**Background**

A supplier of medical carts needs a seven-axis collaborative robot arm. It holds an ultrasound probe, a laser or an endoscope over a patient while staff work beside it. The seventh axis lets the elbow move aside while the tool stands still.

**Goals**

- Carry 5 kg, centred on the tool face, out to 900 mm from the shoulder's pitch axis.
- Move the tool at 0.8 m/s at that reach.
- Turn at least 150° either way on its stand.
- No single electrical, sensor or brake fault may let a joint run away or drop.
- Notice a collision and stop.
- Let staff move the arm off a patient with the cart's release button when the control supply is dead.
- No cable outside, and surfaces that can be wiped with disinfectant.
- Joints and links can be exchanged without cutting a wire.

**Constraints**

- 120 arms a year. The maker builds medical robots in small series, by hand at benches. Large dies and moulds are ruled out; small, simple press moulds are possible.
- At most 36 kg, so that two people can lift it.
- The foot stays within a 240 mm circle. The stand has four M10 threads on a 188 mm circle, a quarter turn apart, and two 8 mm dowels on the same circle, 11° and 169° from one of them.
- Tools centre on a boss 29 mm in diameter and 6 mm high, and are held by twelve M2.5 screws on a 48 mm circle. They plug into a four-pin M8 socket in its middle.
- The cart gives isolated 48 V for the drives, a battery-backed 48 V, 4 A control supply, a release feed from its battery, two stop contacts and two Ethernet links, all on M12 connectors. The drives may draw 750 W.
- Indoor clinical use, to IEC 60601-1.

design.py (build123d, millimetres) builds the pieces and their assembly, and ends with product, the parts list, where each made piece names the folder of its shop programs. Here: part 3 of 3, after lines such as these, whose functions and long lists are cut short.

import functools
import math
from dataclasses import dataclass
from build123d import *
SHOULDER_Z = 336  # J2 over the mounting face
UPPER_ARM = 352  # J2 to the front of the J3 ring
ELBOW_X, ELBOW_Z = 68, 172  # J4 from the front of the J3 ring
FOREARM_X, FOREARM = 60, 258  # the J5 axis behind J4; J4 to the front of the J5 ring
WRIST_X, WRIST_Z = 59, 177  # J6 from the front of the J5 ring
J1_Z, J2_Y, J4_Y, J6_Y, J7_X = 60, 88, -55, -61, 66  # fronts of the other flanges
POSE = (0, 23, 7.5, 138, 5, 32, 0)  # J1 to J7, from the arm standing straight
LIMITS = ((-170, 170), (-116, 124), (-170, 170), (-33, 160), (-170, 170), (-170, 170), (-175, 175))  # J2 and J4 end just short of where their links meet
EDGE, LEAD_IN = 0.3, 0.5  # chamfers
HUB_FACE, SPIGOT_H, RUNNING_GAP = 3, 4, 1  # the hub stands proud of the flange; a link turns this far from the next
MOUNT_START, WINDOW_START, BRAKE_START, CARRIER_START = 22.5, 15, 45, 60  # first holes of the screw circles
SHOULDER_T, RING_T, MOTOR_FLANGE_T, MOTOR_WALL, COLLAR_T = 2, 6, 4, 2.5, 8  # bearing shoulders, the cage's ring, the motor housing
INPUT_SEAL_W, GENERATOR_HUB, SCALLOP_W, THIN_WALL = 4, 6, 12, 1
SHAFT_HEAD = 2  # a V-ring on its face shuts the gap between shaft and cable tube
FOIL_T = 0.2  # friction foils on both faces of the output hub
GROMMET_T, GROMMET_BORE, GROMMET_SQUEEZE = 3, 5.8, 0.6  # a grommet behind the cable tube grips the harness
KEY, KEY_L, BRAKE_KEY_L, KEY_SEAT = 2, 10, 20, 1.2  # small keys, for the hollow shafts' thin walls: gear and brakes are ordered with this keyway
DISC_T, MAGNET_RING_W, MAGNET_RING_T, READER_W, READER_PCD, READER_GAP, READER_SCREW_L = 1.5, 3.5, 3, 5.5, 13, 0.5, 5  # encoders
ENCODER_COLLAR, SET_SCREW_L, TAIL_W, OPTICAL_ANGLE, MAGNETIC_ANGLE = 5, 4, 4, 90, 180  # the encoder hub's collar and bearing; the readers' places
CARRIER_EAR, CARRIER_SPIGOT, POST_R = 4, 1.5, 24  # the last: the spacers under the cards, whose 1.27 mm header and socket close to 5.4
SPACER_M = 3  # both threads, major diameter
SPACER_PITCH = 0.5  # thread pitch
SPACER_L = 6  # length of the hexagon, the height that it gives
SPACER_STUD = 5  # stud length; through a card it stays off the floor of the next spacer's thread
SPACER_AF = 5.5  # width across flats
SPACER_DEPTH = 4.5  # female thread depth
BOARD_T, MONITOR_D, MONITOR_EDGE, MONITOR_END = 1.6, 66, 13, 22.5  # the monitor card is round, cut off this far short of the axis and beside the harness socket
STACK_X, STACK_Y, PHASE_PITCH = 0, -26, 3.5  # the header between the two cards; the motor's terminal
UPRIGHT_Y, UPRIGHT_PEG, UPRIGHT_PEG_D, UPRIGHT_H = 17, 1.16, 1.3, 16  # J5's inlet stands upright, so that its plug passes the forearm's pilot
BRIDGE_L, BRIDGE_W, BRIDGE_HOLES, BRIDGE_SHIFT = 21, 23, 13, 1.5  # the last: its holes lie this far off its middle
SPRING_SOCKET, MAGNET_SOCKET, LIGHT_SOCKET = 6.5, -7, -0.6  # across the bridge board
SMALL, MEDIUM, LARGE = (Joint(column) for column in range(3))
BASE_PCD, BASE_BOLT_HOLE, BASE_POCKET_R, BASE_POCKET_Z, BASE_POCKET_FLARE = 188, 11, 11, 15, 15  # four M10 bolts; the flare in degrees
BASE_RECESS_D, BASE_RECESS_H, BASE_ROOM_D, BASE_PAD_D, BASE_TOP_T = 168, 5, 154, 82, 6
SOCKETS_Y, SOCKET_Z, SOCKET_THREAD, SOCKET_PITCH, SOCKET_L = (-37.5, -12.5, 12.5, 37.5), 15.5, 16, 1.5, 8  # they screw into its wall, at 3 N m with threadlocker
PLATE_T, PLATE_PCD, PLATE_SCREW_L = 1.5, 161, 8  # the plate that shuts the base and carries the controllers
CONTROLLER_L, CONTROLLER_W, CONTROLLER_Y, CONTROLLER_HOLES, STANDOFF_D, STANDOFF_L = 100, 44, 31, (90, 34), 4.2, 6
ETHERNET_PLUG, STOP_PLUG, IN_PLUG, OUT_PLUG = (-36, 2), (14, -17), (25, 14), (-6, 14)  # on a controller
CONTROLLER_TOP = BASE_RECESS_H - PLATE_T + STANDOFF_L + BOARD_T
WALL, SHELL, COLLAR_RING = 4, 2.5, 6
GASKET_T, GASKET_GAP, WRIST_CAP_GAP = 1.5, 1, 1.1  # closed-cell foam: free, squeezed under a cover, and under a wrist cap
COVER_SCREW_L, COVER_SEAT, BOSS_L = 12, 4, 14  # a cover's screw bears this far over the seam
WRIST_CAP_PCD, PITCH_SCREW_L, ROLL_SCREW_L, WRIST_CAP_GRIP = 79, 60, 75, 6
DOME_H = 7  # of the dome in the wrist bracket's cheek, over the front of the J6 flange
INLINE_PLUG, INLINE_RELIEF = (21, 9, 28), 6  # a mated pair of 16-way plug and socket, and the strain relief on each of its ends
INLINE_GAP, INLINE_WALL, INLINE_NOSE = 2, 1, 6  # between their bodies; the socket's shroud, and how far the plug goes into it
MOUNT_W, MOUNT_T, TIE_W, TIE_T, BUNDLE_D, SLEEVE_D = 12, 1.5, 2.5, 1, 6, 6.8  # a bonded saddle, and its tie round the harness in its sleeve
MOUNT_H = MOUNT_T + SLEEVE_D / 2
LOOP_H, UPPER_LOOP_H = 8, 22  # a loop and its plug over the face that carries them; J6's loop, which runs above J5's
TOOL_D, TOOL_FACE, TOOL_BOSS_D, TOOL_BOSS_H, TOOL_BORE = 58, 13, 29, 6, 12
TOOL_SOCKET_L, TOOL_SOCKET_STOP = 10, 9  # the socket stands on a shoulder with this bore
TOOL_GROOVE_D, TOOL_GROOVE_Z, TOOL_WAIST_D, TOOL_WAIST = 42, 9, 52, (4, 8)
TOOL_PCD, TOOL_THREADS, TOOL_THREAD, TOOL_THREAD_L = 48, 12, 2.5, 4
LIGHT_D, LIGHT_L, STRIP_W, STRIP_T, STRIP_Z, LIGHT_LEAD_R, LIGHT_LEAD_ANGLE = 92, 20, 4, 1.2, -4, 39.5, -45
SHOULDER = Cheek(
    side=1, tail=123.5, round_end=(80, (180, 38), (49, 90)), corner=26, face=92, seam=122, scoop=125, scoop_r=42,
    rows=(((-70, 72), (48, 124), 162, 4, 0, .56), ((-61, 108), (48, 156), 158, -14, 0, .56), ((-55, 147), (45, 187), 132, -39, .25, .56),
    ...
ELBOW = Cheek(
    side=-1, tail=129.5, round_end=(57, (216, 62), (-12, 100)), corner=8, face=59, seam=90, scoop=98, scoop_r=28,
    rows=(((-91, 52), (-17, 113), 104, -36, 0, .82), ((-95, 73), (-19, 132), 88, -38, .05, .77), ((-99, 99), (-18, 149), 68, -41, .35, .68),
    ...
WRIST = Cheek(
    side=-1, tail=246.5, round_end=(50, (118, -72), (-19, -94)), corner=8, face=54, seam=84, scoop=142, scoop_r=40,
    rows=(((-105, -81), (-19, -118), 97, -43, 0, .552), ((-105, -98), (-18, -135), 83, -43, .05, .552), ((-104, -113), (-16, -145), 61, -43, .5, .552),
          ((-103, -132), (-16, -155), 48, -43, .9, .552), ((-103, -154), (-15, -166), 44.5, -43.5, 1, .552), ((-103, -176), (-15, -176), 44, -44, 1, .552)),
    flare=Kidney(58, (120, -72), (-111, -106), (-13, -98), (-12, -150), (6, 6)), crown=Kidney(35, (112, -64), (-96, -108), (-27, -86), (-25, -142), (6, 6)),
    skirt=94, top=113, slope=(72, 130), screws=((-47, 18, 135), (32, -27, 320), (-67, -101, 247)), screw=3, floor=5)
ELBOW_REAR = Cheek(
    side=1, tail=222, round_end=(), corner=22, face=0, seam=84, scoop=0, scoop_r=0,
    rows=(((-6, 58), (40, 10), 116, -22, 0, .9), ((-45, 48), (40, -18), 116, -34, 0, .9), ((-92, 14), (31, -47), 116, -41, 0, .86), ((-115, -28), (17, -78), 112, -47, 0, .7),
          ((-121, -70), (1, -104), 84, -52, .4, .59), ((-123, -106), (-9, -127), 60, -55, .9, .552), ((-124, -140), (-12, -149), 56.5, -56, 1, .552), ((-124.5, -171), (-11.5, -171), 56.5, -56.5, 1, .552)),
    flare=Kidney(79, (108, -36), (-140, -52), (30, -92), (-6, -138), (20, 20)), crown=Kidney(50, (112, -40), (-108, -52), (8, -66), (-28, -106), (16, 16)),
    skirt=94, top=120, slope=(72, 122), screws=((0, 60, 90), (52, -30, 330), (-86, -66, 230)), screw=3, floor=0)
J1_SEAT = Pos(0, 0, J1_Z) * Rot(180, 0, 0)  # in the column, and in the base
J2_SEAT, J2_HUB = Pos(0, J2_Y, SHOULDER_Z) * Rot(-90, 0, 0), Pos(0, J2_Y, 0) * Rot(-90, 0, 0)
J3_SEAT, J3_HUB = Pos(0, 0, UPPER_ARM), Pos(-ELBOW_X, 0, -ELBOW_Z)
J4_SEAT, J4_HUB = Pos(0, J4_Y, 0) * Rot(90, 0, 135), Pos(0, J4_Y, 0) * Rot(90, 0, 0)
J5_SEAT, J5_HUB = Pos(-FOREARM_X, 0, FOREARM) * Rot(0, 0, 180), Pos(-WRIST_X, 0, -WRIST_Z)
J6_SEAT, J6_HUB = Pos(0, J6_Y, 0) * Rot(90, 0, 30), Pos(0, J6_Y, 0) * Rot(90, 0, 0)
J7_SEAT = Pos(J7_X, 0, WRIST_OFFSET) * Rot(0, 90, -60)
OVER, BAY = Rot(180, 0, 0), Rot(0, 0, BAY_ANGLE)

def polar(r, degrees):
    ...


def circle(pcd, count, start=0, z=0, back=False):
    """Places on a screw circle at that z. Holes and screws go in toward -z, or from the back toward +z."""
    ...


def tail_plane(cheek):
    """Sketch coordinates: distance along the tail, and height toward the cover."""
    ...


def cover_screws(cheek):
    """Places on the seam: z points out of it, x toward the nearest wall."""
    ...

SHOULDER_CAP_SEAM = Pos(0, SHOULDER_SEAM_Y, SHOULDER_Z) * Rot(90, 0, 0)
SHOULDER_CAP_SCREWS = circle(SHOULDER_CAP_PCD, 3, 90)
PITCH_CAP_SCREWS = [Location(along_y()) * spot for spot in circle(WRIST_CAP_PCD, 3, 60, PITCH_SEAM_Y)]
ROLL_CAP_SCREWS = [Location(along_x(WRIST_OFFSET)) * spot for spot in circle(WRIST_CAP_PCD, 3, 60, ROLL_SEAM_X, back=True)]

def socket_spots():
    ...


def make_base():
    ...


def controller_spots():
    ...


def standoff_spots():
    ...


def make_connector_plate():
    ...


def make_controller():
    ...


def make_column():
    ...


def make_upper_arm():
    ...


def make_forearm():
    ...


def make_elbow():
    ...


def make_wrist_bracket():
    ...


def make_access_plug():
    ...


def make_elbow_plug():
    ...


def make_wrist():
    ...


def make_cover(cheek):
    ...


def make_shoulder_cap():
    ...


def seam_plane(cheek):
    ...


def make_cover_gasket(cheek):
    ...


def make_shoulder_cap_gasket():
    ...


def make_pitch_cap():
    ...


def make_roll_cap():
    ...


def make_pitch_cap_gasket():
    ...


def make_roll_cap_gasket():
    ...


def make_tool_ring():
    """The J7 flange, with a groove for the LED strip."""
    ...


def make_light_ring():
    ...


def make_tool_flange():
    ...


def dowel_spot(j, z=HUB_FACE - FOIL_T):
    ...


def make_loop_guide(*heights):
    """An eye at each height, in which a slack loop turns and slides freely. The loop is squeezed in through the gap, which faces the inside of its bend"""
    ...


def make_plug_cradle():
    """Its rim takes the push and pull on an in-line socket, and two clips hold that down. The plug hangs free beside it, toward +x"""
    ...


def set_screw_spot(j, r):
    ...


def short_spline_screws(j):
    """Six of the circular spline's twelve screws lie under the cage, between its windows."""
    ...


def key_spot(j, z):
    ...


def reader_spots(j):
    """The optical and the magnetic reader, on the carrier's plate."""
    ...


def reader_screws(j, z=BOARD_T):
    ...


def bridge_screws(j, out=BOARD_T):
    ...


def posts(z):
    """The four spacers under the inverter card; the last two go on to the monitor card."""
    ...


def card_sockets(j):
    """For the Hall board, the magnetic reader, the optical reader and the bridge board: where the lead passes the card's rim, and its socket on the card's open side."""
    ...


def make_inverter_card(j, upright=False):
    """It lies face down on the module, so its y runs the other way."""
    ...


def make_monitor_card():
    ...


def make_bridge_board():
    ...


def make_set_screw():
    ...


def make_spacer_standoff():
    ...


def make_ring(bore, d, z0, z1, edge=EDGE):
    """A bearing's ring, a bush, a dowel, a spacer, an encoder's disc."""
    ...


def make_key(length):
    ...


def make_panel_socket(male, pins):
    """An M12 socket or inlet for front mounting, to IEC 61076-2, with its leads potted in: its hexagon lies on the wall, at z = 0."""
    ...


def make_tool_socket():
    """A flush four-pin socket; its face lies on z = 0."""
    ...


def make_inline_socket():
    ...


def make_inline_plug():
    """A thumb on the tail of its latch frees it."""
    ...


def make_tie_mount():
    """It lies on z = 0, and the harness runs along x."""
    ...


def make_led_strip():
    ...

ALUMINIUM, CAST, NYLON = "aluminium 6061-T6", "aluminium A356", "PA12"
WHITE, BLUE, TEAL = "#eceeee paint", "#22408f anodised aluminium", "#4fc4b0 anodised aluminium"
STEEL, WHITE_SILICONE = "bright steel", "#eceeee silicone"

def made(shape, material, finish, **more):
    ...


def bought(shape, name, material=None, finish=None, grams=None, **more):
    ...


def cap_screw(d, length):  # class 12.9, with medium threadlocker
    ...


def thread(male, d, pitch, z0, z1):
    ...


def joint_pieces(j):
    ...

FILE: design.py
def arm_pieces():
    socket = lambda male, pins, name: bought(make_panel_socket(male, pins), f"screw-in M12 panel connector with potted leads, M{SOCKET_THREAD} x {SOCKET_PITCH}, {name}", "brass, nickel plated", "nickel", 20, threads=[thread(True, SOCKET_THREAD, SOCKET_PITCH, 0, -SOCKET_L)])
    tape = lambda shape: bought(shape, f"self-adhesive closed-cell foam tape {SHELL} x {GASKET_T}, EPDM", "foam", "grey foam", 0.2)
    inline = lambda shape, half: bought(shape, f"wire-to-wire connector {half}, 16-way, 2.5 mm pitch, keyed, 5 A a contact, with strain relief", "PA6", "black plastic", 2.5)
    key = lambda length: bought(make_key(length), f"parallel key DIN6885 A {KEY} x {KEY} x {length}, steel C45", "steel C45", STEEL, 0.03 * length)
    return {
        "Base": made(make_base(), ALUMINIUM, BLUE),
        "Connector plate": made(make_connector_plate(), "aluminium 5052-H32", "aluminium"),
        "Column": made(make_column(), CAST, WHITE),
        "Upper arm": made(make_upper_arm(), CAST, WHITE),
        "Elbow": made(make_elbow(), CAST, WHITE),
        "Forearm": made(make_forearm(), CAST, WHITE),
        "Wrist bracket": made(make_wrist_bracket(), CAST, WHITE),
        "Wrist": made(make_wrist(), CAST, WHITE),
        "Shoulder cap": made(make_shoulder_cap(), NYLON, WHITE),
        "Shoulder cap gasket": made(make_shoulder_cap_gasket(), "foam", "grey foam"),
        **{name: made(make_cover(cheek), NYLON, WHITE) for name, cheek in COVERS.items()},
        **{f"{name} gasket": made(make_cover_gasket(cheek), "foam", "grey foam") for name, cheek in COVERS.items()},
        "Pitch cap": made(make_pitch_cap(), NYLON, WHITE),
        "Roll cap": made(make_roll_cap(), NYLON, WHITE),
        "Pitch cap gasket": tape(make_pitch_cap_gasket()),
        "Roll cap gasket": tape(make_roll_cap_gasket()),
        "Access plug": made(make_access_plug(), "silicone", WHITE_SILICONE),
        "Elbow plug": made(make_elbow_plug(), "silicone", WHITE_SILICONE),
        "Loop guide": made(make_loop_guide(LOOP_H), NYLON, "white plastic"),
        "Double loop guide": made(make_loop_guide(LOOP_H, UPPER_LOOP_H), NYLON, "white plastic"),
        "Plug cradle": made(make_plug_cradle(), NYLON, "white plastic"),
        "Tool ring": made(make_tool_ring(), ALUMINIUM, BLUE),
        "Light ring": made(make_light_ring(), "resin", "#a5eeb0 plastic"),
        "Tool flange": made(make_tool_flange(), "stainless steel 303", "stainless steel"),
        "Controller": made(make_controller(), "FR4", "green"),
        "Monitor card": made(make_monitor_card(), "FR4", "green"),
        "Inverter card upright": made(make_inverter_card(SMALL, upright=True), "FR4", "green"),
        "Bridge board": made(make_bridge_board(), "FR4", "green"),
        "Power socket": socket(True, 5, "L-coded, 4 pins and earth, male, 63 V, 16 A"),
        "Ethernet socket": socket(False, 4, "D-coded, 4 pins, female, 250 V, 4 A"),
        "Stop socket": socket(False, 5, "A-coded, 5 pins, female, 60 V, 4 A"),
        "In-line plug": inline(make_inline_plug(), "plug with thumb latch"),
        "In-line socket": inline(make_inline_socket(), "socket"),
        "Tie mount": bought(make_tie_mount(), f"bonded cable tie mount {MOUNT_W} x {MOUNT_W}, with its tie", "PA6", "white plastic", 0.4),
        "Tool socket": bought(make_tool_socket(), "circular connector M8 A, 4 pins, flush, 30 V, 3 A", "aluminium", BLUE, 3),
        "LED strip": bought(make_led_strip(), "flexible LED strip, green, 4 mm wide, 48 V, 0.5 W", "polyimide", "#3fe060 plastic", 2, flexible=True),
        "Standoff": bought(make_ring(3, STANDOFF_D, 0, STANDOFF_L, 0), f"STANDOFF M3x{STANDOFF_L}"),
        "Spacer": bought(make_spacer_standoff(), f"male-female hexagon standoff M{SPACER_M} x {SPACER_L} + {SPACER_STUD}, {SPACER_AF} across flats, brass", "brass", "brass", 1.35,
                         threads=[thread(True, SPACER_M, SPACER_PITCH, -1.5 * SPACER_PITCH, -SPACER_STUD), thread(False, SPACER_M, SPACER_PITCH, SPACER_L, SPACER_L - SPACER_DEPTH)]),
        "Set screw": bought(make_set_screw(), f"ISO4026 M3x{SET_SCREW_L}"),
        "Short key": key(KEY_L),
        "Long key": key(BRAKE_KEY_L),
        "Screw M3x8": cap_screw(3, 8),
        "Screw M3x10": cap_screw(3, 10),
        "Screw M3x12": cap_screw(3, 12),
        "Screw M4x12": cap_screw(4, 12),
        "Pitch cap screw": cap_screw(3, PITCH_SCREW_L),
        "Roll cap screw": cap_screw(3, ROLL_SCREW_L),
        "Reader screw": cap_screw(2, READER_SCREW_L),
        "Card screw": cap_screw(3, 5),
    }


COVERS = {"Shoulder cover": SHOULDER, "Elbow rear cover": ELBOW_REAR, "Elbow cover": ELBOW, "Wrist cover": WRIST}

FRAME = {"base": Location(), "column": Rot(0, 0, POSE[0])}
FRAME["upper arm"] = FRAME["column"] * Pos(0, 0, SHOULDER_Z) * Rot(0, POSE[1], 0)
FRAME["elbow"] = FRAME["upper arm"] * Pos(0, 0, UPPER_ARM) * Rot(0, 0, POSE[2]) * Pos(ELBOW_X, 0, ELBOW_Z)
FRAME["forearm"] = FRAME["elbow"] * Rot(0, POSE[3], 0)
FRAME["wrist bracket"] = FRAME["forearm"] * Pos(-FOREARM_X, 0, FOREARM) * Rot(0, 0, POSE[4]) * Pos(WRIST_X, 0, WRIST_Z)
FRAME["wrist"] = FRAME["wrist bracket"] * Rot(0, POSE[5], 0)
FRAME["tool"] = FRAME["wrist"] * J7_SEAT * Rot(0, 0, POSE[6])
LINKS = list(FRAME)


class Module:
    """A joint module in its place: its housing is part of one link, its output of another."""

    def __init__(self, name, size, housing, seat, output, hub):
        self.name, self.size, self.housing, self.output, self.rotor = name, size, housing, output, f"{name} rotor"
        self.seat, self.hub = FRAME[housing] * seat, FRAME[output] * hub


MODULES = J1, J2, J3, J4, J5, J6, J7 = (
    Module("J1", LARGE, "column", J1_SEAT, "base", J1_SEAT),
    Module("J2", LARGE, "column", J2_SEAT, "upper arm", J2_HUB),
    Module("J3", MEDIUM, "upper arm", J3_SEAT, "elbow", J3_HUB),
    Module("J4", MEDIUM, "elbow", J4_SEAT, "forearm", J4_HUB),
    Module("J5", SMALL, "forearm", J5_SEAT, "wrist bracket", J5_HUB),
    Module("J6", SMALL, "wrist", J6_SEAT, "wrist bracket", J6_HUB),
    Module("J7", SMALL, "wrist", J7_SEAT, "tool", Location()))


def on_cheek(cheek, along, across, height, turn=0):
    """A place by the cheek's tail: x runs along it or is turned from it, y across it, z toward the cover."""
    return Location(Plane((0, 0, 0), x_dir=tail_plane(cheek).x_dir, z_dir=(0, cheek.side, 0))) * Pos(along, across, height) * Rot(0, 0, turn)


# Where the far ends of the harness sections are held, each in its link
BASE_TIE = BAY * Pos(-30, 0, BASE_RECESS_H)
SHOULDER_PLUG = Location(Plane((-7, SHOULDER.seam, 72), x_dir=(0, 0, 1), z_dir=(0, 1, 0)))
ELBOW_TIE_Z = MEDIUM.z_collar + (MOUNT_W - CARRIER_EAR) / 2
ELBOW_TIE = J4_SEAT * Rot(0, 0, 120) * Pos(MEDIUM.flat, 0, ELBOW_TIE_Z) * Rot(0, 90, 0)
FOREARM_PLUG = on_cheek(ELBOW, 66, -17, ELBOW.seam, 55)
WRIST_FLOOR, WRIST_DOME = WRIST.face + WRIST.floor, DOME_H - J6_Y
WRIST_PLUG = on_cheek(WRIST, 69, -50, WRIST_FLOOR, 10)

# Where the guides of the slack loops stand
RETURN_LEG = -43  # J2's loop goes round the axis, and comes back this far beside its plug
SHOULDER_GUIDES = [SHOULDER_PLUG * Pos(x, y) * Rot(0, 0, turn) for x, y, turn in ((-123, 5, 245), (-60, RETURN_LEG, 0), (5, RETURN_LEG, 0))]
FOREARM_GUIDES = [on_cheek(ELBOW, x, y, ELBOW.seam, turn) for x, y, turn in ((-44, 0, 270), (42, 33, 183))]
WRIST_GUIDES = [on_cheek(WRIST, *spot) for spot in ((79, -5, WRIST_FLOOR, 175), (-25, 26, WRIST_DOME, 220), (-7, -35, WRIST_DOME, 350))]

PIECES, PLACES, BODIES, JOINS = {}, {}, {link: [] for link in LINKS}, []


def place(piece, body, frame, spots=(Location(),)):
    """Notes copies of a piece on a body, and gives their names."""
    before = PLACES.setdefault(piece, [])
    names = [f"{piece}-{len(before) + k + 1}" for k in range(len(spots))]
    before += [frame * spot for spot in spots]
    BODIES.setdefault(body, []).extend(names)
    return names


def copies(piece):
    return [spot * PIECES[piece][0] for spot in PLACES[piece]]


def way(frame, x=0, y=0, z=1):
    """A direction or a move of that frame, in the product's."""
    return (frame * Pos(x, y, z)).position - frame.position


def put(names, frame, travel):
    """A step of the assembly: the copies come along that frame's z, from the side that the sign of travel says."""
    return {"put": names, "from": way(frame, z=math.copysign(1, travel)), "travel": abs(travel)}


def group(name, steps, frame, travel):
    return [{"group": name, "steps": steps}, put([f"@{name}"], frame, travel)]


def join(a, b, how):
    JOINS.extend([copy, b[0], how] for copy in a)


def build_module(m):
    """Places the pieces of a module, and gives the steps that put it together."""
    j, seat = m.size, m.seat
    sized = lambda piece: piece if piece in PIECES else f"{piece} {j.tag}"
    fixed = lambda piece, *spots: place(sized(piece), m.housing, seat, spots or [Location()])
    output = lambda piece, *spots: place(sized(piece), m.output, m.hub, spots or [Location()])
    rotor = lambda piece, *spots: place(sized(piece), m.rotor, seat, spots or [Location()])
    balls = [fixed("Ball bearing outer ring", spot) + rotor("Ball bearing inner ring", spot) for spot in (Pos(0, 0, j.z_floor + SHOULDER_T), Pos(0, 0, j.z_wall_back))]
    roller = fixed("Roller bearing outer ring", Pos(0, 0, j.z_hub_back)) + output("Roller bearing inner ring", Pos(0, 0, j.z_hub_back))
    key = lambda z, length: {"put": rotor("Short key" if length == KEY_L else "Long key", key_spot(j, z)), "path": [way(seat, 3, 0, 0), way(seat, z=-90)]}
    front, back = (lambda names, travel=30: put(names, seat, travel)), (lambda names, travel=40: put(names, seat, -travel))
    tail = 10 - j.z_tail

    hub, dowel, tube = output("Output hub"), output("Dowel", dowel_spot(j, HUB_FACE - j.dowel_l / 2)), output("Cable tube")
    m.flange, seal, m.flexspline = fixed("Tool ring" if m is J7 else "Flange"), fixed("Output seal", Pos(0, 0, -LEAD_IN)), output("Flexspline")
    guide, v_ring = output("Grommet" if m is J7 else "Guide bush", Pos(0, 0, j.z_hub_grommet)), output("V-ring", Pos(0, 0, j.z_spline + SHAFT_HEAD))
    # The faces between flange, gear housing, circular spline and cage get liquid gasket; the gear is packed with grease.
    gear = [{"put": hub}, front(dowel), front(guide), back(roller), back(output("Clamp ring")), back(output("Friction foil", Pos(0, 0, j.z_cup))), back(m.flexspline, 60),
            back(output("Boss screw", *circle(j.boss_pcd, j.boss_screws, z=j.z_boss, back=True)), 60), back(tube, 70), back(v_ring, tail),
            *group(f"{m.name} gear housing", [{"put": fixed("Gear housing")}, front(fixed("Roller shim"))], seat, -tail),
            *group(f"{m.name} flange", [{"put": m.flange}, front(seal)], seat, 40), front(fixed("Joint screw", *circle(j.clamp_pcd, 8, z=-j.sink))),
            back(fixed("Circular spline"), tail), back(fixed("Short spline screw", *short_spline_screws(j)))]

    cage, input_seal, shaft, m.generator = fixed("Cage"), fixed("Input seal", Pos(0, 0, j.z_spline_back - 1 - INPUT_SEAL_W) * OVER), rotor("Motor shaft"), rotor("Wave generator")
    brake = [{"put": cage}, front(balls[0]), front(input_seal), *group(f"{m.name} shaft", [{"put": shaft}, key(*j.keys[0]), back(m.generator, tail)], seat, tail),
             key(*j.keys[1]), back(fixed("Spring brake") + rotor("Spring brake disc"), 110),
             back(fixed("Spring brake screw", *circle(j.brake_pcd, 3, BRAKE_START, j.z_floor - j.spring_l + 3, back=True)), 90),
             back(rotor("Brake shim", Pos(0, 0, j.z_magnet)), 110)]
    windows = circle(j.spline_pcd, 6, WINDOW_START, j.z_window, back=True)
    spline_screws = [{"put": [name], "path": [way(seat, z=-j.spline_screw_l - 0.5), way(seat * spot, 25, 0, 0)]} for name, spot in zip(fixed("Spline screw", *windows), windows)]

    m.motor_housing = housing = fixed("Motor housing")
    m.stator, rotor_hub, m.magnets, disc = fixed("Stator"), rotor("Rotor hub"), rotor("Rotor"), rotor("Optical disc")
    windings, hall = fixed("Windings"), fixed("Hall board")  # potted with the stack
    motor = [{"put": housing}, back(m.stator + windings + hall, 60), front(fixed("Magnet brake") + rotor("Magnet brake armature")),
             front(fixed("Screw M3x8", *circle(j.brake_pcd, 3, BRAKE_START, j.z_wall + 2)))]
    tube_hub, magnet_ring = output("Tube hub"), output("Magnetic ring")
    optical, magnetic = reader_spots(j)
    carrier, tail_grommet = fixed("Carrier"), fixed("Grommet", Pos(0, 0, j.z_tail_grommet))
    tail_bearing = fixed("Tail bearing outer ring", Pos(0, 0, j.z_tail)) + output("Tail bearing inner ring", Pos(0, 0, j.z_tail))
    sensors = [{"put": carrier}, front(tail_bearing), back(tail_grommet), front(fixed("Optical reader", optical) + fixed("Magnetic reader", magnetic)), front(fixed("Reader screw", *reader_screws(j)))]
    side = seat * Rot(0, 90, 0)

    for pair in ((seal, m.flange), (input_seal, cage), (v_ring, tube), (tail_grommet, carrier)):
        join(*pair, "press")
    for pair in ((dowel, hub), (balls[0][:1], cage), (tail_bearing[:1], carrier), (tube, hub), (m.stator, housing), (windings, m.stator), (hall, windings),
                 (m.magnets, rotor_hub), (disc, rotor_hub), (magnet_ring, tube_hub)):
        join(*pair, "glue")
    join(guide, hub, "press" if m is J7 else "glue")
    # The front bearing, bonded in the cage, locates the shaft both ways. The rear one slides in its seat, so that the wave washer alone preloads them, warm or cold.
    return [*gear, *group(f"{m.name} cage", brake, seat, -tail), *spline_screws, *group(f"{m.name} motor", motor, seat, -110),
            back(fixed("Ring screw", *circle(j.ring_pcd, 3, z=j.z_ring - MOTOR_FLANGE_T, back=True)), 70),
            back(fixed("Shim"), 70), back(fixed("Wave washer", Pos(0, 0, j.z_ring)), 70), back(balls[1], 70), key(*j.keys[2]),
            *group(f"{m.name} rotor", [{"put": rotor_hub}, back(m.magnets), back(disc)], seat, -60), back(rotor("Lock nut")),
            *group(f"{m.name} encoder", [{"put": tube_hub}, front(magnet_ring)], seat, -30), put(output("Set screw", set_screw_spot(j, j.tube_d / 2 + SET_SCREW_L)), m.hub * Rot(0, 90, 0), 30),
            *group(f"{m.name} carrier", sensors, seat, -30), back(fixed("Screw M3x10", *circle(j.ring_pcd, 3, CARRIER_START, j.z_collar - CARRIER_EAR, back=True))),
            put(fixed("Bridge board", Pos(j.flat, 0, j.z_bridge + BRIDGE_SHIFT) * Rot(0, 90, 0)), side, 20), put(fixed("Reader screw", *bridge_screws(j)), side, 20),
            back(fixed("Spacer", *posts(j.z_tail))), back(fixed("Inverter card upright" if m is J5 else "Inverter card", Pos(0, 0, j.z_card) * OVER)), back(fixed("Card screw", *posts(j.z_card - BOARD_T)[:2])),
            back(fixed("Spacer", *posts(j.z_card - BOARD_T)[2:])), back(fixed("Monitor card", Pos(0, 0, j.z_monitor) * OVER)), back(fixed("Card screw", *posts(j.z_monitor - BOARD_T)[2:])),
            front(output("Hub foil", Pos(0, 0, HUB_FACE - FOIL_T)))]


def fit_module(m):
    """The module goes into its link from the front, and its flange is screwed down."""
    j = m.size
    steps = group(m.name, build_module(m), m.seat, 30 - j.z_monitor)
    return [*steps, put(place(f"Joint screw {j.tag}", m.housing, m.seat, circle(j.mount_pcd, 8, MOUNT_START, -j.sink)), m.seat, 30)]


def hub_screws(m):
    return place(f"Joint screw {m.size.tag}", m.output, m.hub, circle(m.size.hub_pcd, 8, z=HUB_FACE + m.size.link_wall))


def fit_cover(name, body, frame, seam, spots, d):
    screws = place(f"Screw M{d}x{COVER_SCREW_L}", body, frame, [spot * Pos(0, 0, COVER_SEAT) for spot in spots])
    return [put(names, frame * seam, 60) for names in (place(f"{name} gasket", body, frame * seam), place(name, body, frame), screws)]


def fit_anchor(piece, body, spot, under):
    """A tie mount, a loop guide or a cradle is bonded to a flat face."""
    names = place(piece, body, FRAME[body] * spot)
    join(names, under, "glue")
    return put(names, FRAME[body] * spot, 15)


def fit_inline(body, spot, under):
    """Two steps clip the socket into its cradle. The third mates the plug, which only its latch holds."""
    cradle, frame = fit_anchor("Plug cradle", body, spot, under), FRAME[body] * spot * Pos(0, 0, LOOP_H)
    socket, plug = place("In-line socket", body, frame), place("In-line plug", body, frame)
    join(socket, cradle["put"], "snap")
    join(plug, socket, "snap")
    return [cradle, put(socket, frame, 30), {"put": plug, "path": [way(frame, INLINE_GAP + INLINE_NOSE + 2, 0, 0), way(frame, z=40)]}]

def build_arm():
    """Places every piece, and gives the order of assembly."""
    link = lambda piece: place(piece, piece.lower(), FRAME[piece.lower()])
    floor, plate_z = Location(), BASE_RECESS_H - PLATE_T
    plate, standoffs = place("Connector plate", "base", Pos(0, 0, plate_z)), place("Standoff", "base", Pos(0, 0, plate_z), standoff_spots())
    panel = socket_spots()
    sockets = place("Ethernet socket", "base", floor, panel[::3]) + place("Power socket", "base", floor, panel[1:2]) + place("Stop socket", "base", floor, panel[2:3])
    foot = [{"put": plate}, put(standoffs, floor, -20), fit_anchor("Tie mount", "base", BASE_TIE, plate), put(place("Controller", "base", Pos(0, 0, plate_z + STANDOFF_L), controller_spots()), floor, 20),
            put(place("Card screw", "base", Pos(0, 0, plate_z + STANDOFF_L + BOARD_T), standoff_spots()), floor, 20)]
    # The controllers are plugged in on their plate beside the base, and the leads' slack is coiled in as the plate goes on.
    steps = [{"put": link("Base")}, put(sockets, panel[0], 40), *group("column", [{"put": link("Column")}, *fit_module(J1), *fit_module(J2)], floor, 40), put(hub_screws(J1), floor, -70),
             *group("controllers", foot, floor, -50), put(place("Screw M3x8", "base", floor, circle(PLATE_PCD, 4, z=plate_z, back=True)), floor, -30)]
    # J3 and J5 get their feed leads on the bench. Each lead goes ahead of its module down the neck, and ends in a socket on the cheek's deck.
    upper_arm, elbow, elbow_plug, forearm = link("Upper arm"), link("Elbow"), place("Elbow plug", "elbow", FRAME["elbow"]), link("Forearm")
    steps += [*group("upper arm", [{"put": upper_arm}, *fit_module(J3)], J2.hub, 250), put(hub_screws(J2), J2.hub, 50),
              *[fit_anchor("Loop guide", "upper arm", spot, upper_arm) for spot in SHOULDER_GUIDES], *fit_inline("upper arm", SHOULDER_PLUG, upper_arm),
              put(elbow, J3.hub, 30), put(hub_screws(J3), J3.hub, 240), put(elbow_plug, J3.hub, 70)]
    steps += [*fit_module(J4), fit_anchor("Tie mount", "elbow", ELBOW_TIE, J4.motor_housing),
              *group("forearm", [{"put": forearm}, *fit_module(J5)], J4.hub, 200), put(hub_screws(J4), J4.hub, 50),
              *[fit_anchor("Loop guide", "forearm", spot, forearm) for spot in FOREARM_GUIDES], *fit_inline("forearm", FOREARM_PLUG, forearm)]
    bracket, plug = link("Wrist bracket"), place("Access plug", "wrist bracket", FRAME["wrist bracket"])
    *clip_in, mate = fit_inline("wrist bracket", WRIST_PLUG, bracket)  # the socket is on J5's section; the plug is on J6's, and comes with the wrist
    steps += [put(bracket, J5.hub, 30), put(hub_screws(J5), J5.hub, 80), put(plug, J5.hub, 40), *[fit_anchor("Double loop guide", "wrist bracket", spot, bracket) for spot in WRIST_GUIDES], *clip_in]

    strip, light, flange, socket = place("LED strip", "wrist", J7.seat), place("Light ring", "wrist", J7.seat), place("Tool flange", "tool", J7.hub), place("Tool socket", "tool", J7.hub * Pos(0, 0, TOOL_FACE + TOOL_BOSS_H - LEAD_IN))
    # J7 passes the tail of J6: it goes in first, and J6 comes out before it.
    wrist = [{"put": link("Wrist")}, *fit_module(J7), *fit_module(J6), {"put": strip, "in_place": "wound"}, put(light, J7.seat, 40),
             *group("tool flange", [{"put": flange}, put(socket, J7.hub, 20)], J7.hub, 30), put(place("Screw M3x10", "tool", J7.hub, circle(SMALL.hub_pcd, 8, z=TOOL_GROOVE_Z)), J7.hub, 30)]
    steps += [*group("wrist", wrist, J6.hub, -130), put(hub_screws(J6), J6.hub, 50), mate]
    for name, spots, length in (("Roll cap", ROLL_CAP_SCREWS, ROLL_SCREW_L), ("Pitch cap", PITCH_CAP_SCREWS, PITCH_SCREW_L)):
        cap, tape, way_in = place(name, "wrist", FRAME["wrist"]), place(f"{name} gasket", "wrist", FRAME["wrist"]), FRAME["wrist"] * spots[0]
        screws = place(f"{name} screw", "wrist", FRAME["wrist"], [spot * Pos(0, 0, length - WRIST_CAP_GRIP) for spot in spots])
        steps += [*group(name.lower(), [{"put": cap}, put(tape, way_in, -60)], way_in, 90), put(screws, way_in, 90)]
        join(tape, cap, "glue")
    steps += fit_cover("Shoulder cap", "column", FRAME["column"] * SHOULDER_CAP_SEAM, floor, SHOULDER_CAP_SCREWS, 4)
    for (name, cheek), body in zip(COVERS.items(), LINKS[2:]):
        steps += fit_cover(name, body, FRAME[body], seam_plane(cheek).location, cover_screws(cheek), cheek.screw)
    join(standoffs, plate, "press")
    join(plug, bracket, "snap")
    join(elbow_plug, elbow, "snap")
    join(socket, flange, "glue")
    join(strip + light, J7.flange, "glue")
    return steps


def axis_joints():
    for k, m in enumerate(MODULES):
        axis = way(FRAME[LINKS[k + 1]], 0, 1, 0) if k % 2 else way(FRAME[LINKS[k + 1]])
        yield {"name": m.name, "type": "hinge", "on": LINKS[k], "moves": LINKS[k + 1], "at": m.seat.position, "axis": axis, "range": [end - POSE[k] for end in LIMITS[k]],
               **({"after": {J4.name: -POSE[3]}} if m is J2 else {})}
        yield {"name": m.rotor, "type": "hinge", "on": m.housing, "moves": m.rotor, "at": m.seat.position, "axis": axis if m.housing == LINKS[k] else -axis}


# Cables
# The plugs on the boards aren't drawn: a harness ends at its socket's mouth
# A section is threaded through its module's tube, given its plugs and tested on the bench, and stays with that module: the plugs pass the links' pilots.
# A harness is a loose bundle of fine-strand FEP wires, with no screen or lay: nine cores of 0.5 mm2 (three a pole for the drives' 48 V, the control
# supply, the release feed, earth) round two twisted data pairs and the two stop lines.
# Only the grommet behind its tube and a tie or in-line plug beyond a slack loop grip it. Between them 480 mm or more turn freely, 440 at J4, whose range is shorter.
# It is laid untwisted in the middle of its joint's range: 360 degrees a metre at most. All of that length lies in a braided PTFE sleeve, which is bound to it at both ends.
# Under the cheeks' covers, the eyes of the loop guides keep it off the walls, off itself and off its neighbour.
# The tool's four wires are coiled in J7's tube, and its travel winds their fourteen turns up or down by half a turn.
RED, BLACK, ORANGE, VIOLET, EARTH, DATA, YELLOW = (f"{colour} plastic" for colour in ("red", "black", "orange", "purple", "green", "blue", "yellow"))
CORES = (RED,) * 3 + (BLACK,) * 3 + (ORANGE, VIOLET, EARTH)
CORE_D, STOP_D, TOOL_WIRE_D, RIBBON_T = 1.5, 1, 0.8, 1  # a twisted pair is as thick as a core; the last: the flat leads of sensors and bridge board
HARNESS_BEND, PLUG_H, PLUG_OUT, TERMINAL_H, TOP_PLUG_H = 9.5, 4, 7, 2.5, 6.3  # a harness plug's middle over the card, and its reach from the socket; the motor's terminal; a small plug's top
COIL_R, COIL_TURNS = 2.8, 14
LOOP_BEND, INLINE_END = 21, INLINE_PLUG[2] / 2 + INLINE_RELIEF  # a slack loop's bends; where the wires leave an in-line pair


def cable(d, finish, corners, radius=None, offset=0, turn=0):
    """A cable by its (body, point) corners, which are rounded; a third entry is that corner's own radius. With an offset it lies beside that line, as a core of a bundle."""
    radius, heading = radius or 3.3 * d, (corners[1][1] - corners[0][1]).normalized()
    beside = Plane((0, 0, 0), z_dir=heading).x_dir.rotate(Axis((0, 0, 0), heading), turn) * offset
    through = [[corners[0][0], corners[0][1] + beside, heading]]
    for (body, corner, *own), (_, after, *_) in zip(corners[1:], corners[2:]):
        ahead, bend = (after - corner).normalized(), own[0] if own else radius
        angle, about = heading.get_angle(ahead), Axis((0, 0, 0), heading.cross(ahead))
        start = corner - heading * bend * math.tan(math.radians(angle / 2))
        centre = start + about.direction.cross(heading) * bend
        through += [[body, centre + (start + beside - centre).rotate(about, angle * t), heading.rotate(about, angle * t)] for t in (0, 0.5, 1)]
        heading, beside = ahead, beside.rotate(about, angle)
    return {"d": d, "finish": finish, "through": through + [[corners[-1][0], corners[-1][1] + beside, heading]]}


def on(body, *points, frame=None):
    return [(body, ((frame or FRAME[body]) * Pos(*point)).position) for point in points]


def bundle(route):
    for turn in (0, 180):
        yield cable(CORE_D, DATA, route, HARNESS_BEND, CORE_D / 2, turn)
        yield cable(STOP_D, YELLOW, route, HARNESS_BEND, STOP_D, turn + 90)
    for k, finish in enumerate(CORES):
        yield cable(CORE_D, finish, route, HARNESS_BEND, (BUNDLE_D - CORE_D) / 2, 360 * k / len(CORES))


def controller_plug(k, plug, height=0):
    return tuple((controller_spots()[k] * Pos(*plug, CONTROLLER_TOP + height)).position)


def in_link(body, spot, *points):
    return on(body, *points, frame=FRAME[body] * spot)


def guided(body, *legs):
    """A loop by its legs, each a place in the link and corners there. A plain number is a corner on the x of that place, at the height of its eye or plug."""
    return [(*corner, LOOP_BEND) for spot, *points in legs for corner in in_link(body, spot, *[p if isinstance(p, tuple) else (p, 0, LOOP_H) for p in points])]


def slack_loops():
    """From each joint's axis to the tie or in-line plug that ends its twist."""
    shoulder, elbow, wrist = (on_cheek(cheek, 0, 0, 0) for cheek in (SHOULDER, ELBOW, WRIST))
    above = Pos(0, 0, UPPER_LOOP_H - LOOP_H)
    s, f, w, crest = SHOULDER_GUIDES, FOREARM_GUIDES, WRIST_GUIDES, (47, 10, 81)  # the last: over the rim of the wrist bracket's dome
    return {
        J1: guided("base", (BAY, (0, 0, 31), (48, 27, 32), (66, -2, 43), (41, -48, 44), (-16, -62, 44), (-57, -32, 43)), (BASE_TIE, (-28, 0, MOUNT_H), (TIE_W, 0, MOUNT_H))),
        J2: guided("upper arm", (shoulder, (0, 0, SHOULDER.seam + LOOP_H)), (s[0], -28, 18), (s[1], -39), (s[2], 37), (SHOULDER_PLUG, 42, INLINE_END)),
        J3: guided("elbow", (J3_HUB, (0, 0, 27), (-25, 33, 49), (-49, -11, 53), (1, -47, 53), (50, -17, 65), (51, 60, 85)), (ELBOW_TIE, (-25, 0, MOUNT_H), (TIE_W, 0, MOUNT_H))),
        J4: guided("forearm", (elbow, (0, 0, 72), (14, -33, 101)), (f[0], 29, -28), (f[1], -31), (FOREARM_PLUG, 33, INLINE_END)),
        J5: guided("wrist bracket", (J5_HUB, (0, 0, 14)), (wrist, (152, -6, 35), (122, -6, 68)), (w[0], -5, 12), (wrist, crest), (w[1], -14, 15), (w[2], -24, 28), (WRIST_PLUG, -33, -INLINE_END)),
        J6: guided("wrist bracket", (wrist, (0, 0, 95), (50, 8, 104)), (w[2] * above, 52, -24), (w[1] * above, 15, -14), (wrist * above, crest), (w[0] * above, 12, -24), (WRIST_PLUG, 44, INLINE_END))}


def harness_routes():
    """On each card, one plug faces the cable tube and one faces outward; J5's stands upright."""
    height = lambda m: m.size.z_card - BOARD_T - PLUG_H
    tube = lambda m: on(m.housing, (m.size.plug_x, 0, height(m)), (0, 0, height(m)), frame=m.seat)
    edge = lambda m, out=PLUG_OUT + HARNESS_BEND: on(m.housing, (0, m.size.plug_y, height(m)), (0, m.size.plug_y + out, height(m)), frame=m.seat)
    turn, crossing, top, loop = INLINE_END + HARNESS_BEND + 1, polar(SMALL.card_d / 2 + 3.5, 120), SMALL.z_card - BOARD_T, slack_loops()
    return {
        "J1": tube(J1) + loop[J1][:-1] + in_link("base", BASE_TIE, (20, 0, MOUNT_H), (20, 0, 31)) + on("base", controller_plug(0, OUT_PLUG, 25), controller_plug(0, OUT_PLUG)),
        "J1 to J2": edge(J1) + on("column", (0, -LARGE.plug_y - PLUG_OUT - HARNESS_BEND, 274), (0, -80, 276), (0, -92, 275), (0, J2_Y + height(J2), 277)) + edge(J2)[:1],
        "J2": tube(J2) + loop[J2],
        "J3 feed": in_link("upper arm", SHOULDER_PLUG, (-INLINE_END, 0, LOOP_H), (-turn - 14, 0, LOOP_H), (-turn - 14, 14, -9.5))
                   + on("upper arm", (0, 108, 115), (0, 62, UPPER_ARM + height(J3))) + edge(J3)[:1],
        "J3": tube(J3) + loop[J3][:-1] + in_link("elbow", ELBOW_TIE, (8, 0, MOUNT_H), (ELBOW_TIE_Z - height(J4), 0, 9)) + edge(J4)[::-1],
        "J4": tube(J4) + loop[J4],
        "J5 feed": in_link("forearm", FOREARM_PLUG, (-INLINE_END, 0, LOOP_H), (-turn - 2, 0, LOOP_H), (-25, 34, LOOP_H), (-25, 34, -14))
                   + on("forearm", (-58, -75, 66), (-FOREARM_X, -52, 92)) + on("forearm", (0, UPRIGHT_Y, top - UPRIGHT_H - HARNESS_BEND - 1), (0, UPRIGHT_Y, top), frame=J5.seat),
        "J5": tube(J5) + loop[J5],
        "J6": tube(J6) + loop[J6],
        "J6 to J7": edge(J6, 16) + on("wrist", (crossing.X, -crossing.X, crossing.Y)) + edge(J7, 14)[::-1]}


def sleeves():
    """Each runs from the grommet through the cable tube and the guide bush, and on round the slack loop."""
    for m, loop in slack_loops().items():
        yield cable(SLEEVE_D, "black PTFE braid", on(m.housing, (0, 0, m.size.z_tail_grommet + GROMMET_T), frame=m.seat) + loop, HARNESS_BEND)


def tool_lead():
    """From J7's monitor card to the tool socket. A sleeve in each grommet holds the ends of its coil."""
    j, port, socket = SMALL, SMALL.z_monitor - BOARD_T - 1.5, TOOL_FACE + TOOL_BOSS_H - LEAD_IN - TOOL_SOCKET_L
    start, end = j.z_tail + 2, j.z_tube - 2
    for k, finish in enumerate((RED, BLACK, DATA, DATA)):
        beside, rise = polar(0.75 * TOOL_WIRE_D, 90 * k), (end - start) / COIL_TURNS
        wire = cable(TOOL_WIRE_D, finish, on("wrist", *[(beside.X, beside.Y + y, z) for y, z in ((-MONITOR_EDGE - 1, port), (0, port), (0, j.z_tail_grommet))], frame=J7.seat), HARNESS_BEND / 2)
        for quarter in range(4 * COIL_TURNS + 1):
            p, ahead = polar(COIL_R, 90 * (k + quarter)), polar(2 * math.pi * COIL_R, 90 * (k + quarter + 1))
            wire["through"].append(["wrist", (J7.seat * Pos(p.X, p.Y, start + rise * quarter / 4)).position, way(J7.seat, ahead.X, ahead.Y, rise).normalized()])
        wire["through"] += [[*point, way(J7.hub)] for point in on("tool", (beside.X, beside.Y, j.mouth_z), (beside.X, beside.Y, socket), frame=J7.hub)]
        yield wire
    for body, frame, z in (("wrist", J7.seat, j.z_tail_grommet), ("tool", J7.hub, j.z_hub_grommet)):
        yield cable(BUNDLE_D, BLACK, on(body, (0, 0, z), (0, 0, z + GROMMET_T), frame=frame))


def module_leads(m):
    """They come round the card's rim, and are plugged in on its open side once it is screwed down."""
    j = m.size
    lead = lambda d, finish, *points: cable(d, finish, on(m.housing, *[(p.X, p.Y, z) for p, z in points], frame=m.seat))
    pair = lambda d, *points: [cable(d, finish, on(m.housing, *points, frame=m.seat), 4 * d, side * 0.55 * d) for side, finish in ((1, "red plastic"), (-1, "black plastic"))]
    top, under, winding = j.z_card - BOARD_T, j.z_card + 4, j.z_motor_back - 1.2
    run = 3.2 * 3.3 * j.phase_lead + 4.2  # to the corner of the bend that turns a phase back into its terminal
    for k, colour in zip((-1, 0, 1), ("red", "white", "black")):
        at = lambda r: Vector(-r, k * PHASE_PITCH)
        yield lead(j.phase_lead, f"{colour} plastic", (at(j.lead_r), winding), (at(j.lead_r), top - TERMINAL_H + 0.7 * run), (at(j.lead_r + run), top - TERMINAL_H), (at(j.terminal_r + 2), top - TERMINAL_H))
    x, front = j.flat + BOARD_T + 1.5, j.z_bridge + BRIDGE_SHIFT + BRIDGE_L / 2
    (optical, magnetic), sockets = (spot.position for spot in reader_spots(j)), card_sockets(j)
    starts = (Vector(1 - j.lead_r, sockets[0][0].Y), winding), (magnetic, j.z_plate), (optical, j.z_plate), (Vector(x, 0), front - BRIDGE_L + 1)
    for (p, z), (rim, socket) in zip(starts, sockets):
        loop = top - TOP_PLUG_H - 3.3 * RIBBON_T
        yield lead(RIBBON_T, "grey plastic", (p, z), (p, under), (rim, under), (rim, loop), (socket, loop), (socket, top))
    for angle, r, z, y in ((WINDOW_START, j.brake_d / 2, j.z_floor - j.spring_l + 4, SPRING_SOCKET), (WINDOW_START - 60, j.brake_pcd / 2 - 3.2, j.z_magnet - 5, MAGNET_SOCKET)):
        coil, outside = polar(r, angle), polar(j.ring_d / 2 + 1.2, angle)
        yield from pair(0.8, (coil.X, coil.Y, z), (outside.X, outside.Y, z), (outside.X, outside.Y, j.z_ring - 7), (x, y, front + 4), (x, y, front - 1))
    yield lead(2, "grey plastic", (Vector(STACK_X, STACK_Y), top), (Vector(STACK_X, STACK_Y), j.z_monitor))
    if m is J7:
        hole, strip = polar(LIGHT_LEAD_R, LIGHT_LEAD_ANGLE), polar(j.flange_d / 2 - STRIP_T, LIGHT_LEAD_ANGLE)
        yield from pair(0.8, (x, LIGHT_SOCKET, front - 1), (x, LIGHT_SOCKET, front + 4), (37, -12, -99), (hole.X, hole.Y, -90), (hole.X, hole.Y, -6.5), (strip.X + 0.2, strip.Y - 0.2, -6.5))


def base_leads():
    """From the sockets to the controllers, and from the second controller on to the first. They leave the upright plugs straight, and turn over above them.
    A bight makes each socket's lead 250 mm long or more, so that the plate can lie beside the base while it is plugged in."""
    def inlet(k, controller, plug, height, *bight):
        tail, wall = ((socket_spots()[k] * Pos(0, 0, -depth)).position for depth in (SOCKET_L, 20 + abs(SOCKETS_Y[k]) / 4))
        z = CONTROLLER_TOP + height
        return (on("base", tail, wall, (wall.X, wall.Y, z)) + on("base", *[(x, y, z) for x, y in bight], frame=BAY)
                + on("base", controller_plug(controller, plug, height), controller_plug(controller, plug)))

    yield cable(2.4, "green plastic", inlet(0, 1, ETHERNET_PLUG, 21, (20, -66), (-45, -55), (-66, -20), (-40, 16), (-14, -2)))
    yield cable(2.4, "green plastic", inlet(3, 0, ETHERNET_PLUG, 21, (20, 66), (-40, 58), (-52, 36), (-20, 30)))
    yield cable(2, "yellow plastic", inlet(2, 0, STOP_PLUG, 18, (20, 2), (-68, 4), (-54, 48)))
    yield cable(2, "yellow plastic", inlet(2, 1, STOP_PLUG, 18, (30, -34), (-52, -28), (-46, -52)))
    supply = [finish for finish in CORES if finish != VIOLET]
    for k, finish in enumerate(supply):
        yield cable(CORE_D, finish, inlet(1, 1, IN_PLUG, 25, (30, -58), (-36, -58), (-36, -40), (8, -40)), 7, 2.1, 360 * k / len(supply))
    yield from bundle(on("base", *[controller_plug(k, plug, height) for k, plug, height in ((1, OUT_PLUG, 0), (1, OUT_PLUG, 25), (0, IN_PLUG, 25), (0, IN_PLUG, 0))]))


def cables():
    return [*(wire for route in harness_routes().values() for wire in bundle(route)), *sleeves(), *tool_lead(), *base_leads(), *(lead for m in MODULES for lead in module_leads(m))]


if __name__ == "__main__":
    PIECES.update(arm_pieces())
    for size in (SMALL, MEDIUM, LARGE):
        PIECES.update(joint_pieces(size))
    order = build_arm()

    assembly = Compound(children=[
        *copies("Base"),  # Base
        *copies("Connector plate"),  # Connector plate
        *copies("Column"),  # Column
        *copies("Upper arm"),  # Upper arm
        *copies("Elbow"),  # Elbow
        *copies("Forearm"),  # Forearm
        *copies("Wrist bracket"),  # Wrist bracket
        *copies("Wrist"),  # Wrist
        *copies("Shoulder cap"),  # Shoulder cap
        *copies("Shoulder cap gasket"),  # Shoulder cap gasket
        *copies("Shoulder cover"),  # Shoulder cover
        *copies("Shoulder cover gasket"),  # Shoulder cover gasket
        *copies("Elbow rear cover"),  # Elbow rear cover
        *copies("Elbow rear cover gasket"),  # Elbow rear cover gasket
        *copies("Elbow cover"),  # Elbow cover
        *copies("Elbow cover gasket"),  # Elbow cover gasket
        *copies("Wrist cover"),  # Wrist cover
        *copies("Wrist cover gasket"),  # Wrist cover gasket
        *copies("Pitch cap"),  # Pitch cap
        *copies("Pitch cap gasket"),  # Pitch cap gasket
        *copies("Roll cap"),  # Roll cap
        *copies("Roll cap gasket"),  # Roll cap gasket
        *copies("Access plug"),  # Access plug
        *copies("Elbow plug"),  # Elbow plug
        *copies("Tool ring"),  # Tool ring
        *copies("Light ring"),  # Light ring
        *copies("Tool flange"),  # Tool flange
        *copies("Controller"),  # Controller
        *copies("Monitor card"),  # Monitor card
        *copies("Inverter card upright"),  # Inverter card upright
        *copies("Bridge board"),  # Bridge board
        *copies("Power socket"),  # Power socket
        *copies("Ethernet socket"),  # Ethernet socket
        *copies("Stop socket"),  # Stop socket
        *copies("In-line plug"),  # In-line plug
        *copies("In-line socket"),  # In-line socket
        *copies("Plug cradle"),  # Plug cradle
        *copies("Loop guide"),  # Loop guide
        *copies("Double loop guide"),  # Double loop guide
        *copies("Tie mount"),  # Tie mount
        *copies("Tool socket"),  # Tool socket
        *copies("LED strip"),  # LED strip
        *copies("Standoff"),  # Standoff
        *copies("Spacer"),  # Spacer
        *copies("Set screw"),  # Set screw
        *copies("Short key"),  # Short key
        *copies("Long key"),  # Long key
        *copies("Screw M3x8"),  # Screw M3x8
        *copies("Screw M3x10"),  # Screw M3x10
        *copies("Screw M3x12"),  # Screw M3x12
        *copies("Screw M4x12"),  # Screw M4x12
        *copies("Pitch cap screw"),  # Pitch cap screw
        *copies("Roll cap screw"),  # Roll cap screw
        *copies("Reader screw"),  # Reader screw
        *copies("Card screw"),  # Card screw
        *copies("Flange large"),  # Flange large
        *copies("Output hub large"),  # Output hub large
        *copies("Clamp ring large"),  # Clamp ring large
        *copies("Tube hub large"),  # Tube hub large
        *copies("Cable tube large"),  # Cable tube large
        *copies("Grommet large"),  # Grommet large
        *copies("Guide bush large"),  # Guide bush large
        *copies("Gear housing large"),  # Gear housing large
        *copies("Cage large"),  # Cage large
        *copies("Motor shaft large"),  # Motor shaft large
        *copies("Lock nut large"),  # Lock nut large
        *copies("Motor housing large"),  # Motor housing large
        *copies("Rotor hub large"),  # Rotor hub large
        *copies("Carrier large"),  # Carrier large
        *copies("Inverter card large"),  # Inverter card large
        *copies("Roller bearing outer ring large"),  # Roller bearing outer ring large
        *copies("Roller bearing inner ring large"),  # Roller bearing inner ring large
        *copies("Circular spline large"),  # Circular spline large
        *copies("Flexspline large"),  # Flexspline large
        *copies("Wave generator large"),  # Wave generator large
        *copies("Output seal large"),  # Output seal large
        *copies("Input seal large"),  # Input seal large
        *copies("V-ring large"),  # V-ring large
        *copies("Friction foil large"),  # Friction foil large
        *copies("Hub foil large"),  # Hub foil large
        *copies("Roller shim large"),  # Roller shim large
        *copies("Shim large"),  # Shim large
        *copies("Ball bearing outer ring large"),  # Ball bearing outer ring large
        *copies("Ball bearing inner ring large"),  # Ball bearing inner ring large
        *copies("Wave washer large"),  # Wave washer large
        *copies("Spring brake large"),  # Spring brake large
        *copies("Spring brake disc large"),  # Spring brake disc large
        *copies("Brake shim large"),  # Brake shim large
        *copies("Magnet brake large"),  # Magnet brake large
        *copies("Magnet brake armature large"),  # Magnet brake armature large
        *copies("Stator large"),  # Stator large
        *copies("Windings large"),  # Windings large
        *copies("Rotor large"),  # Rotor large
        *copies("Hall board large"),  # Hall board large
        *copies("Optical disc large"),  # Optical disc large
        *copies("Optical reader large"),  # Optical reader large
        *copies("Magnetic ring large"),  # Magnetic ring large
        *copies("Magnetic reader large"),  # Magnetic reader large
        *copies("Tail bearing outer ring large"),  # Tail bearing outer ring large
        *copies("Tail bearing inner ring large"),  # Tail bearing inner ring large
        *copies("Dowel large"),  # Dowel large
        *copies("Joint screw large"),  # Joint screw large
        *copies("Boss screw large"),  # Boss screw large
        *copies("Spline screw large"),  # Spline screw large
        *copies("Short spline screw large"),  # Short spline screw large
        *copies("Spring brake screw large"),  # Spring brake screw large
        *copies("Ring screw large"),  # Ring screw large
        *copies("Flange medium"),  # Flange medium
        *copies("Output hub medium"),  # Output hub medium
        *copies("Clamp ring medium"),  # Clamp ring medium
        *copies("Tube hub medium"),  # Tube hub medium
        *copies("Cable tube medium"),  # Cable tube medium
        *copies("Grommet medium"),  # Grommet medium
        *copies("Guide bush medium"),  # Guide bush medium
        *copies("Gear housing medium"),  # Gear housing medium
        *copies("Cage medium"),  # Cage medium
        *copies("Motor shaft medium"),  # Motor shaft medium
        *copies("Lock nut medium"),  # Lock nut medium
        *copies("Motor housing medium"),  # Motor housing medium
        *copies("Rotor hub medium"),  # Rotor hub medium
        *copies("Carrier medium"),  # Carrier medium
        *copies("Inverter card medium"),  # Inverter card medium
        *copies("Roller bearing outer ring medium"),  # Roller bearing outer ring medium
        *copies("Roller bearing inner ring medium"),  # Roller bearing inner ring medium
        *copies("Circular spline medium"),  # Circular spline medium
        *copies("Flexspline medium"),  # Flexspline medium
        *copies("Wave generator medium"),  # Wave generator medium
        *copies("Output seal medium"),  # Output seal medium
        *copies("Input seal medium"),  # Input seal medium
        *copies("V-ring medium"),  # V-ring medium
        *copies("Friction foil medium"),  # Friction foil medium
        *copies("Hub foil medium"),  # Hub foil medium
        *copies("Roller shim medium"),  # Roller shim medium
        *copies("Shim medium"),  # Shim medium
        *copies("Ball bearing outer ring medium"),  # Ball bearing outer ring medium
        *copies("Ball bearing inner ring medium"),  # Ball bearing inner ring medium
        *copies("Wave washer medium"),  # Wave washer medium
        *copies("Spring brake medium"),  # Spring brake medium
        *copies("Spring brake disc medium"),  # Spring brake disc medium
        *copies("Brake shim medium"),  # Brake shim medium
        *copies("Magnet brake medium"),  # Magnet brake medium
        *copies("Magnet brake armature medium"),  # Magnet brake armature medium
        *copies("Stator medium"),  # Stator medium
        *copies("Windings medium"),  # Windings medium
        *copies("Rotor medium"),  # Rotor medium
        *copies("Hall board medium"),  # Hall board medium
        *copies("Optical disc medium"),  # Optical disc medium
        *copies("Optical reader medium"),  # Optical reader medium
        *copies("Magnetic ring medium"),  # Magnetic ring medium
        *copies("Magnetic reader medium"),  # Magnetic reader medium
        *copies("Tail bearing outer ring medium"),  # Tail bearing outer ring medium
        *copies("Tail bearing inner ring medium"),  # Tail bearing inner ring medium
        *copies("Dowel medium"),  # Dowel medium
        *copies("Joint screw medium"),  # Joint screw medium
        *copies("Boss screw medium"),  # Boss screw medium
        *copies("Spline screw medium"),  # Spline screw medium
        *copies("Short spline screw medium"),  # Short spline screw medium
        *copies("Spring brake screw medium"),  # Spring brake screw medium
        *copies("Ring screw medium"),  # Ring screw medium
        *copies("Flange small"),  # Flange small
        *copies("Output hub small"),  # Output hub small
        *copies("Clamp ring small"),  # Clamp ring small
        *copies("Tube hub small"),  # Tube hub small
        *copies("Cable tube small"),  # Cable tube small
        *copies("Grommet small"),  # Grommet small
        *copies("Guide bush small"),  # Guide bush small
        *copies("Gear housing small"),  # Gear housing small
        *copies("Cage small"),  # Cage small
        *copies("Motor shaft small"),  # Motor shaft small
        *copies("Lock nut small"),  # Lock nut small
        *copies("Motor housing small"),  # Motor housing small
        *copies("Rotor hub small"),  # Rotor hub small
        *copies("Carrier small"),  # Carrier small
        *copies("Inverter card small"),  # Inverter card small
        *copies("Roller bearing outer ring small"),  # Roller bearing outer ring small
        *copies("Roller bearing inner ring small"),  # Roller bearing inner ring small
        *copies("Circular spline small"),  # Circular spline small
        *copies("Flexspline small"),  # Flexspline small
        *copies("Wave generator small"),  # Wave generator small
        *copies("Output seal small"),  # Output seal small
        *copies("Input seal small"),  # Input seal small
        *copies("V-ring small"),  # V-ring small
        *copies("Friction foil small"),  # Friction foil small
        *copies("Hub foil small"),  # Hub foil small
        *copies("Roller shim small"),  # Roller shim small
        *copies("Shim small"),  # Shim small
        *copies("Ball bearing outer ring small"),  # Ball bearing outer ring small
        *copies("Ball bearing inner ring small"),  # Ball bearing inner ring small
        *copies("Wave washer small"),  # Wave washer small
        *copies("Spring brake small"),  # Spring brake small
        *copies("Spring brake disc small"),  # Spring brake disc small
        *copies("Brake shim small"),  # Brake shim small
        *copies("Magnet brake small"),  # Magnet brake small
        *copies("Magnet brake armature small"),  # Magnet brake armature small
        *copies("Stator small"),  # Stator small
        *copies("Windings small"),  # Windings small
        *copies("Rotor small"),  # Rotor small
        *copies("Hall board small"),  # Hall board small
        *copies("Optical disc small"),  # Optical disc small
        *copies("Optical reader small"),  # Optical reader small
        *copies("Magnetic ring small"),  # Magnetic ring small
        *copies("Magnetic reader small"),  # Magnetic reader small
        *copies("Tail bearing outer ring small"),  # Tail bearing outer ring small
        *copies("Tail bearing inner ring small"),  # Tail bearing inner ring small
        *copies("Dowel small"),  # Dowel small
        *copies("Joint screw small"),  # Joint screw small
        *copies("Boss screw small"),  # Boss screw small
        *copies("Spline screw small"),  # Spline screw small
        *copies("Short spline screw small"),  # Short spline screw small
        *copies("Spring brake screw small"),  # Spring brake screw small
        *copies("Ring screw small"),  # Ring screw small
    ])

    # Supply: the cart's isolated medical supply has two 48 V outputs with one return, which the cart ties to earth. No mains enters the arm.
    # Drives, 48 V, 16 A, which takes up what the motors feed back: power socket, then on each of two controllers in series a shunt, a 15 A fuse and a switch,
    # then three red and three black cores from card to card, 5 A a contact, as far as J7. Each controller measures the current: it slows the move at 14 A,
    # and after 0.1 s over 15 A it stops the arm and opens its switch. The fuses only back that up. All drives at their peak at once are never planned.
    # Control, 48 V, 4 A, backed by the cart's battery and never switched: power socket, a 3 A fuse on each controller, then the orange core.
    # Release feed, 48 V, 2 A, straight from the cart's battery through its release button: stop socket, a fuse on each controller side by side, the violet core.
    # Each controller and each inverter card takes either feed, through a 1 A fuse and a diode of its own, for its brakes and converters. The controllers make
    # 5 V and 3.3 V; the cards 12 V, 1 A (gate drivers, monitor card, tool), 5 V, 2 A (encoders, Hall sensors) and 3.3 V, 0.6 A (logic).
    # Earth: the power socket's fifth pin and the green core; a ring pad under one screw bonds each controller and each module.
    # Motor: the inverter card's bridge, by three phase leads and its terminal. Hall board (6-way plug) and optical reader (5-way): inputs of the inverter card.
    # Magnetic reader (4-way): input of the monitor card, by its lead and the header between the cards.
    # Heat: thermistors in the winding (by the Hall board's lead), at the bridge, and at the post that joins card and housing are inputs of the monitor card.
    # It has the torque cut back from 100, 85 and 50 C, and stops the joint at 120, 100 and 60 C.
    # Spring brake (4-way plug): two switches in series on the monitor card. The upper chops it to 24 V once it has lifted; the lower drops it in 20 ms, against a 33 V clamp.
    # Magnet brake (3-way): a switch on the inverter card. It brakes only while fed: if the motor can't stop the joint, or the spring brake fails to hold it.
    # It is off while the spring brake acts. Both brakes, and J7's LED strip (2-way): by their leads to the bridge board, whose 48 V link has a plug of another family.
    # Stop: each contact of the cart's button, by the stop socket and one controller, feeds one stop line with about 37 V. A processor can open a line, but not feed it;
    # every input lies behind 100k, and switches between 12 and 28 V. The motors brake the arm and hold it until the spring brakes have closed.
    # Whatever the processors do, 0.3 s after either line falls the monitor cards cut the gate drivers' 12 V and open that line's switch of the spring brake,
    # and after 0.5 s that line's controller opens the drives' 48 V. If that supply fails, the bridges short the motors.
    # Release: only the cart's button can feed the violet core. While it does, both stop lines are held open, so the arm can't run with a stuck button, and the
    # monitor card of a joint that is chosen at the cart may lift its spring brake, up to a creeping speed. It needs neither the control supply nor its fuses.
    # Tool socket: 12 V through a switch that limits at 0.5 A and folds back, and an RS-485 pair of its own, from J7's monitor card. A plug in J7's outlet ends the arm's pairs.
    # Data: an Ethernet socket for each controller; one blue RS-485 pair runs to the inverter cards and one to the monitor cards.
    product = {
        "name": "Seven-axis medical collaborative robot arm",
        "yearly": 120,
        "pieces": {name: entry if "bought" in entry else {"folder": name.lower().replace(" ", "_"), **entry} for name, (_, entry) in PIECES.items()},
        "bodies": BODIES,
        "joins": JOINS,
        "joints": list(axis_joints()),
        "couples": [{"follows": m.rotor, "drive": m.name, "ratio": -m.size.ratio, "between": m.generator + m.flexspline, "unit": True} for m in MODULES],
        # The range of a joint is its controller's. Rated torque: the motor's times the ratio, at 58 to 65% for gear and seals, or the gear's own if that is less.
        "drives": [{"joint": m.name, "by": m.stator + m.magnets, "rated": m.size.rated, "peak": m.size.peak, "speed": m.size.speed, "brake": True} for m in MODULES],
        "tools": [{"on": "Tool flange-1", "at": (J7.hub * Pos(0, 0, TOOL_FACE)).position, "payload_kg": 5}],
        "cables": cables(),
        "order": order,
        "show": [{"light": True, "seconds": 0.3},
                 {"move": {"J1": -50, "J2": -8, "J3": -7, "J4": -55, "J5": -5, "J6": -60, "J7": 90}, "seconds": 1.6},
                 {"move": {"J1": -25, "J2": 22, "J3": -40, "J4": -45, "J5": 40, "J6": -75, "J7": -90}, "seconds": 1.4},
                 {"move": {"J1": 15, "J2": 22, "J3": 30, "J4": -45, "J5": -45, "J6": -75, "J7": 100}, "seconds": 1.5},
                 {"move": {m.name: 0 for m in MODULES}, "seconds": 1.5}],
        "stands": False,
        "mounted": ["Base-1"],
        "spec": {"grams": 32000, "volts": 48, "watts": 750, "mates": [["Base-1", f"PCD {BASE_PCD}"], ["Tool flange-1", f"PCD {TOOL_PCD}"]]},
    }
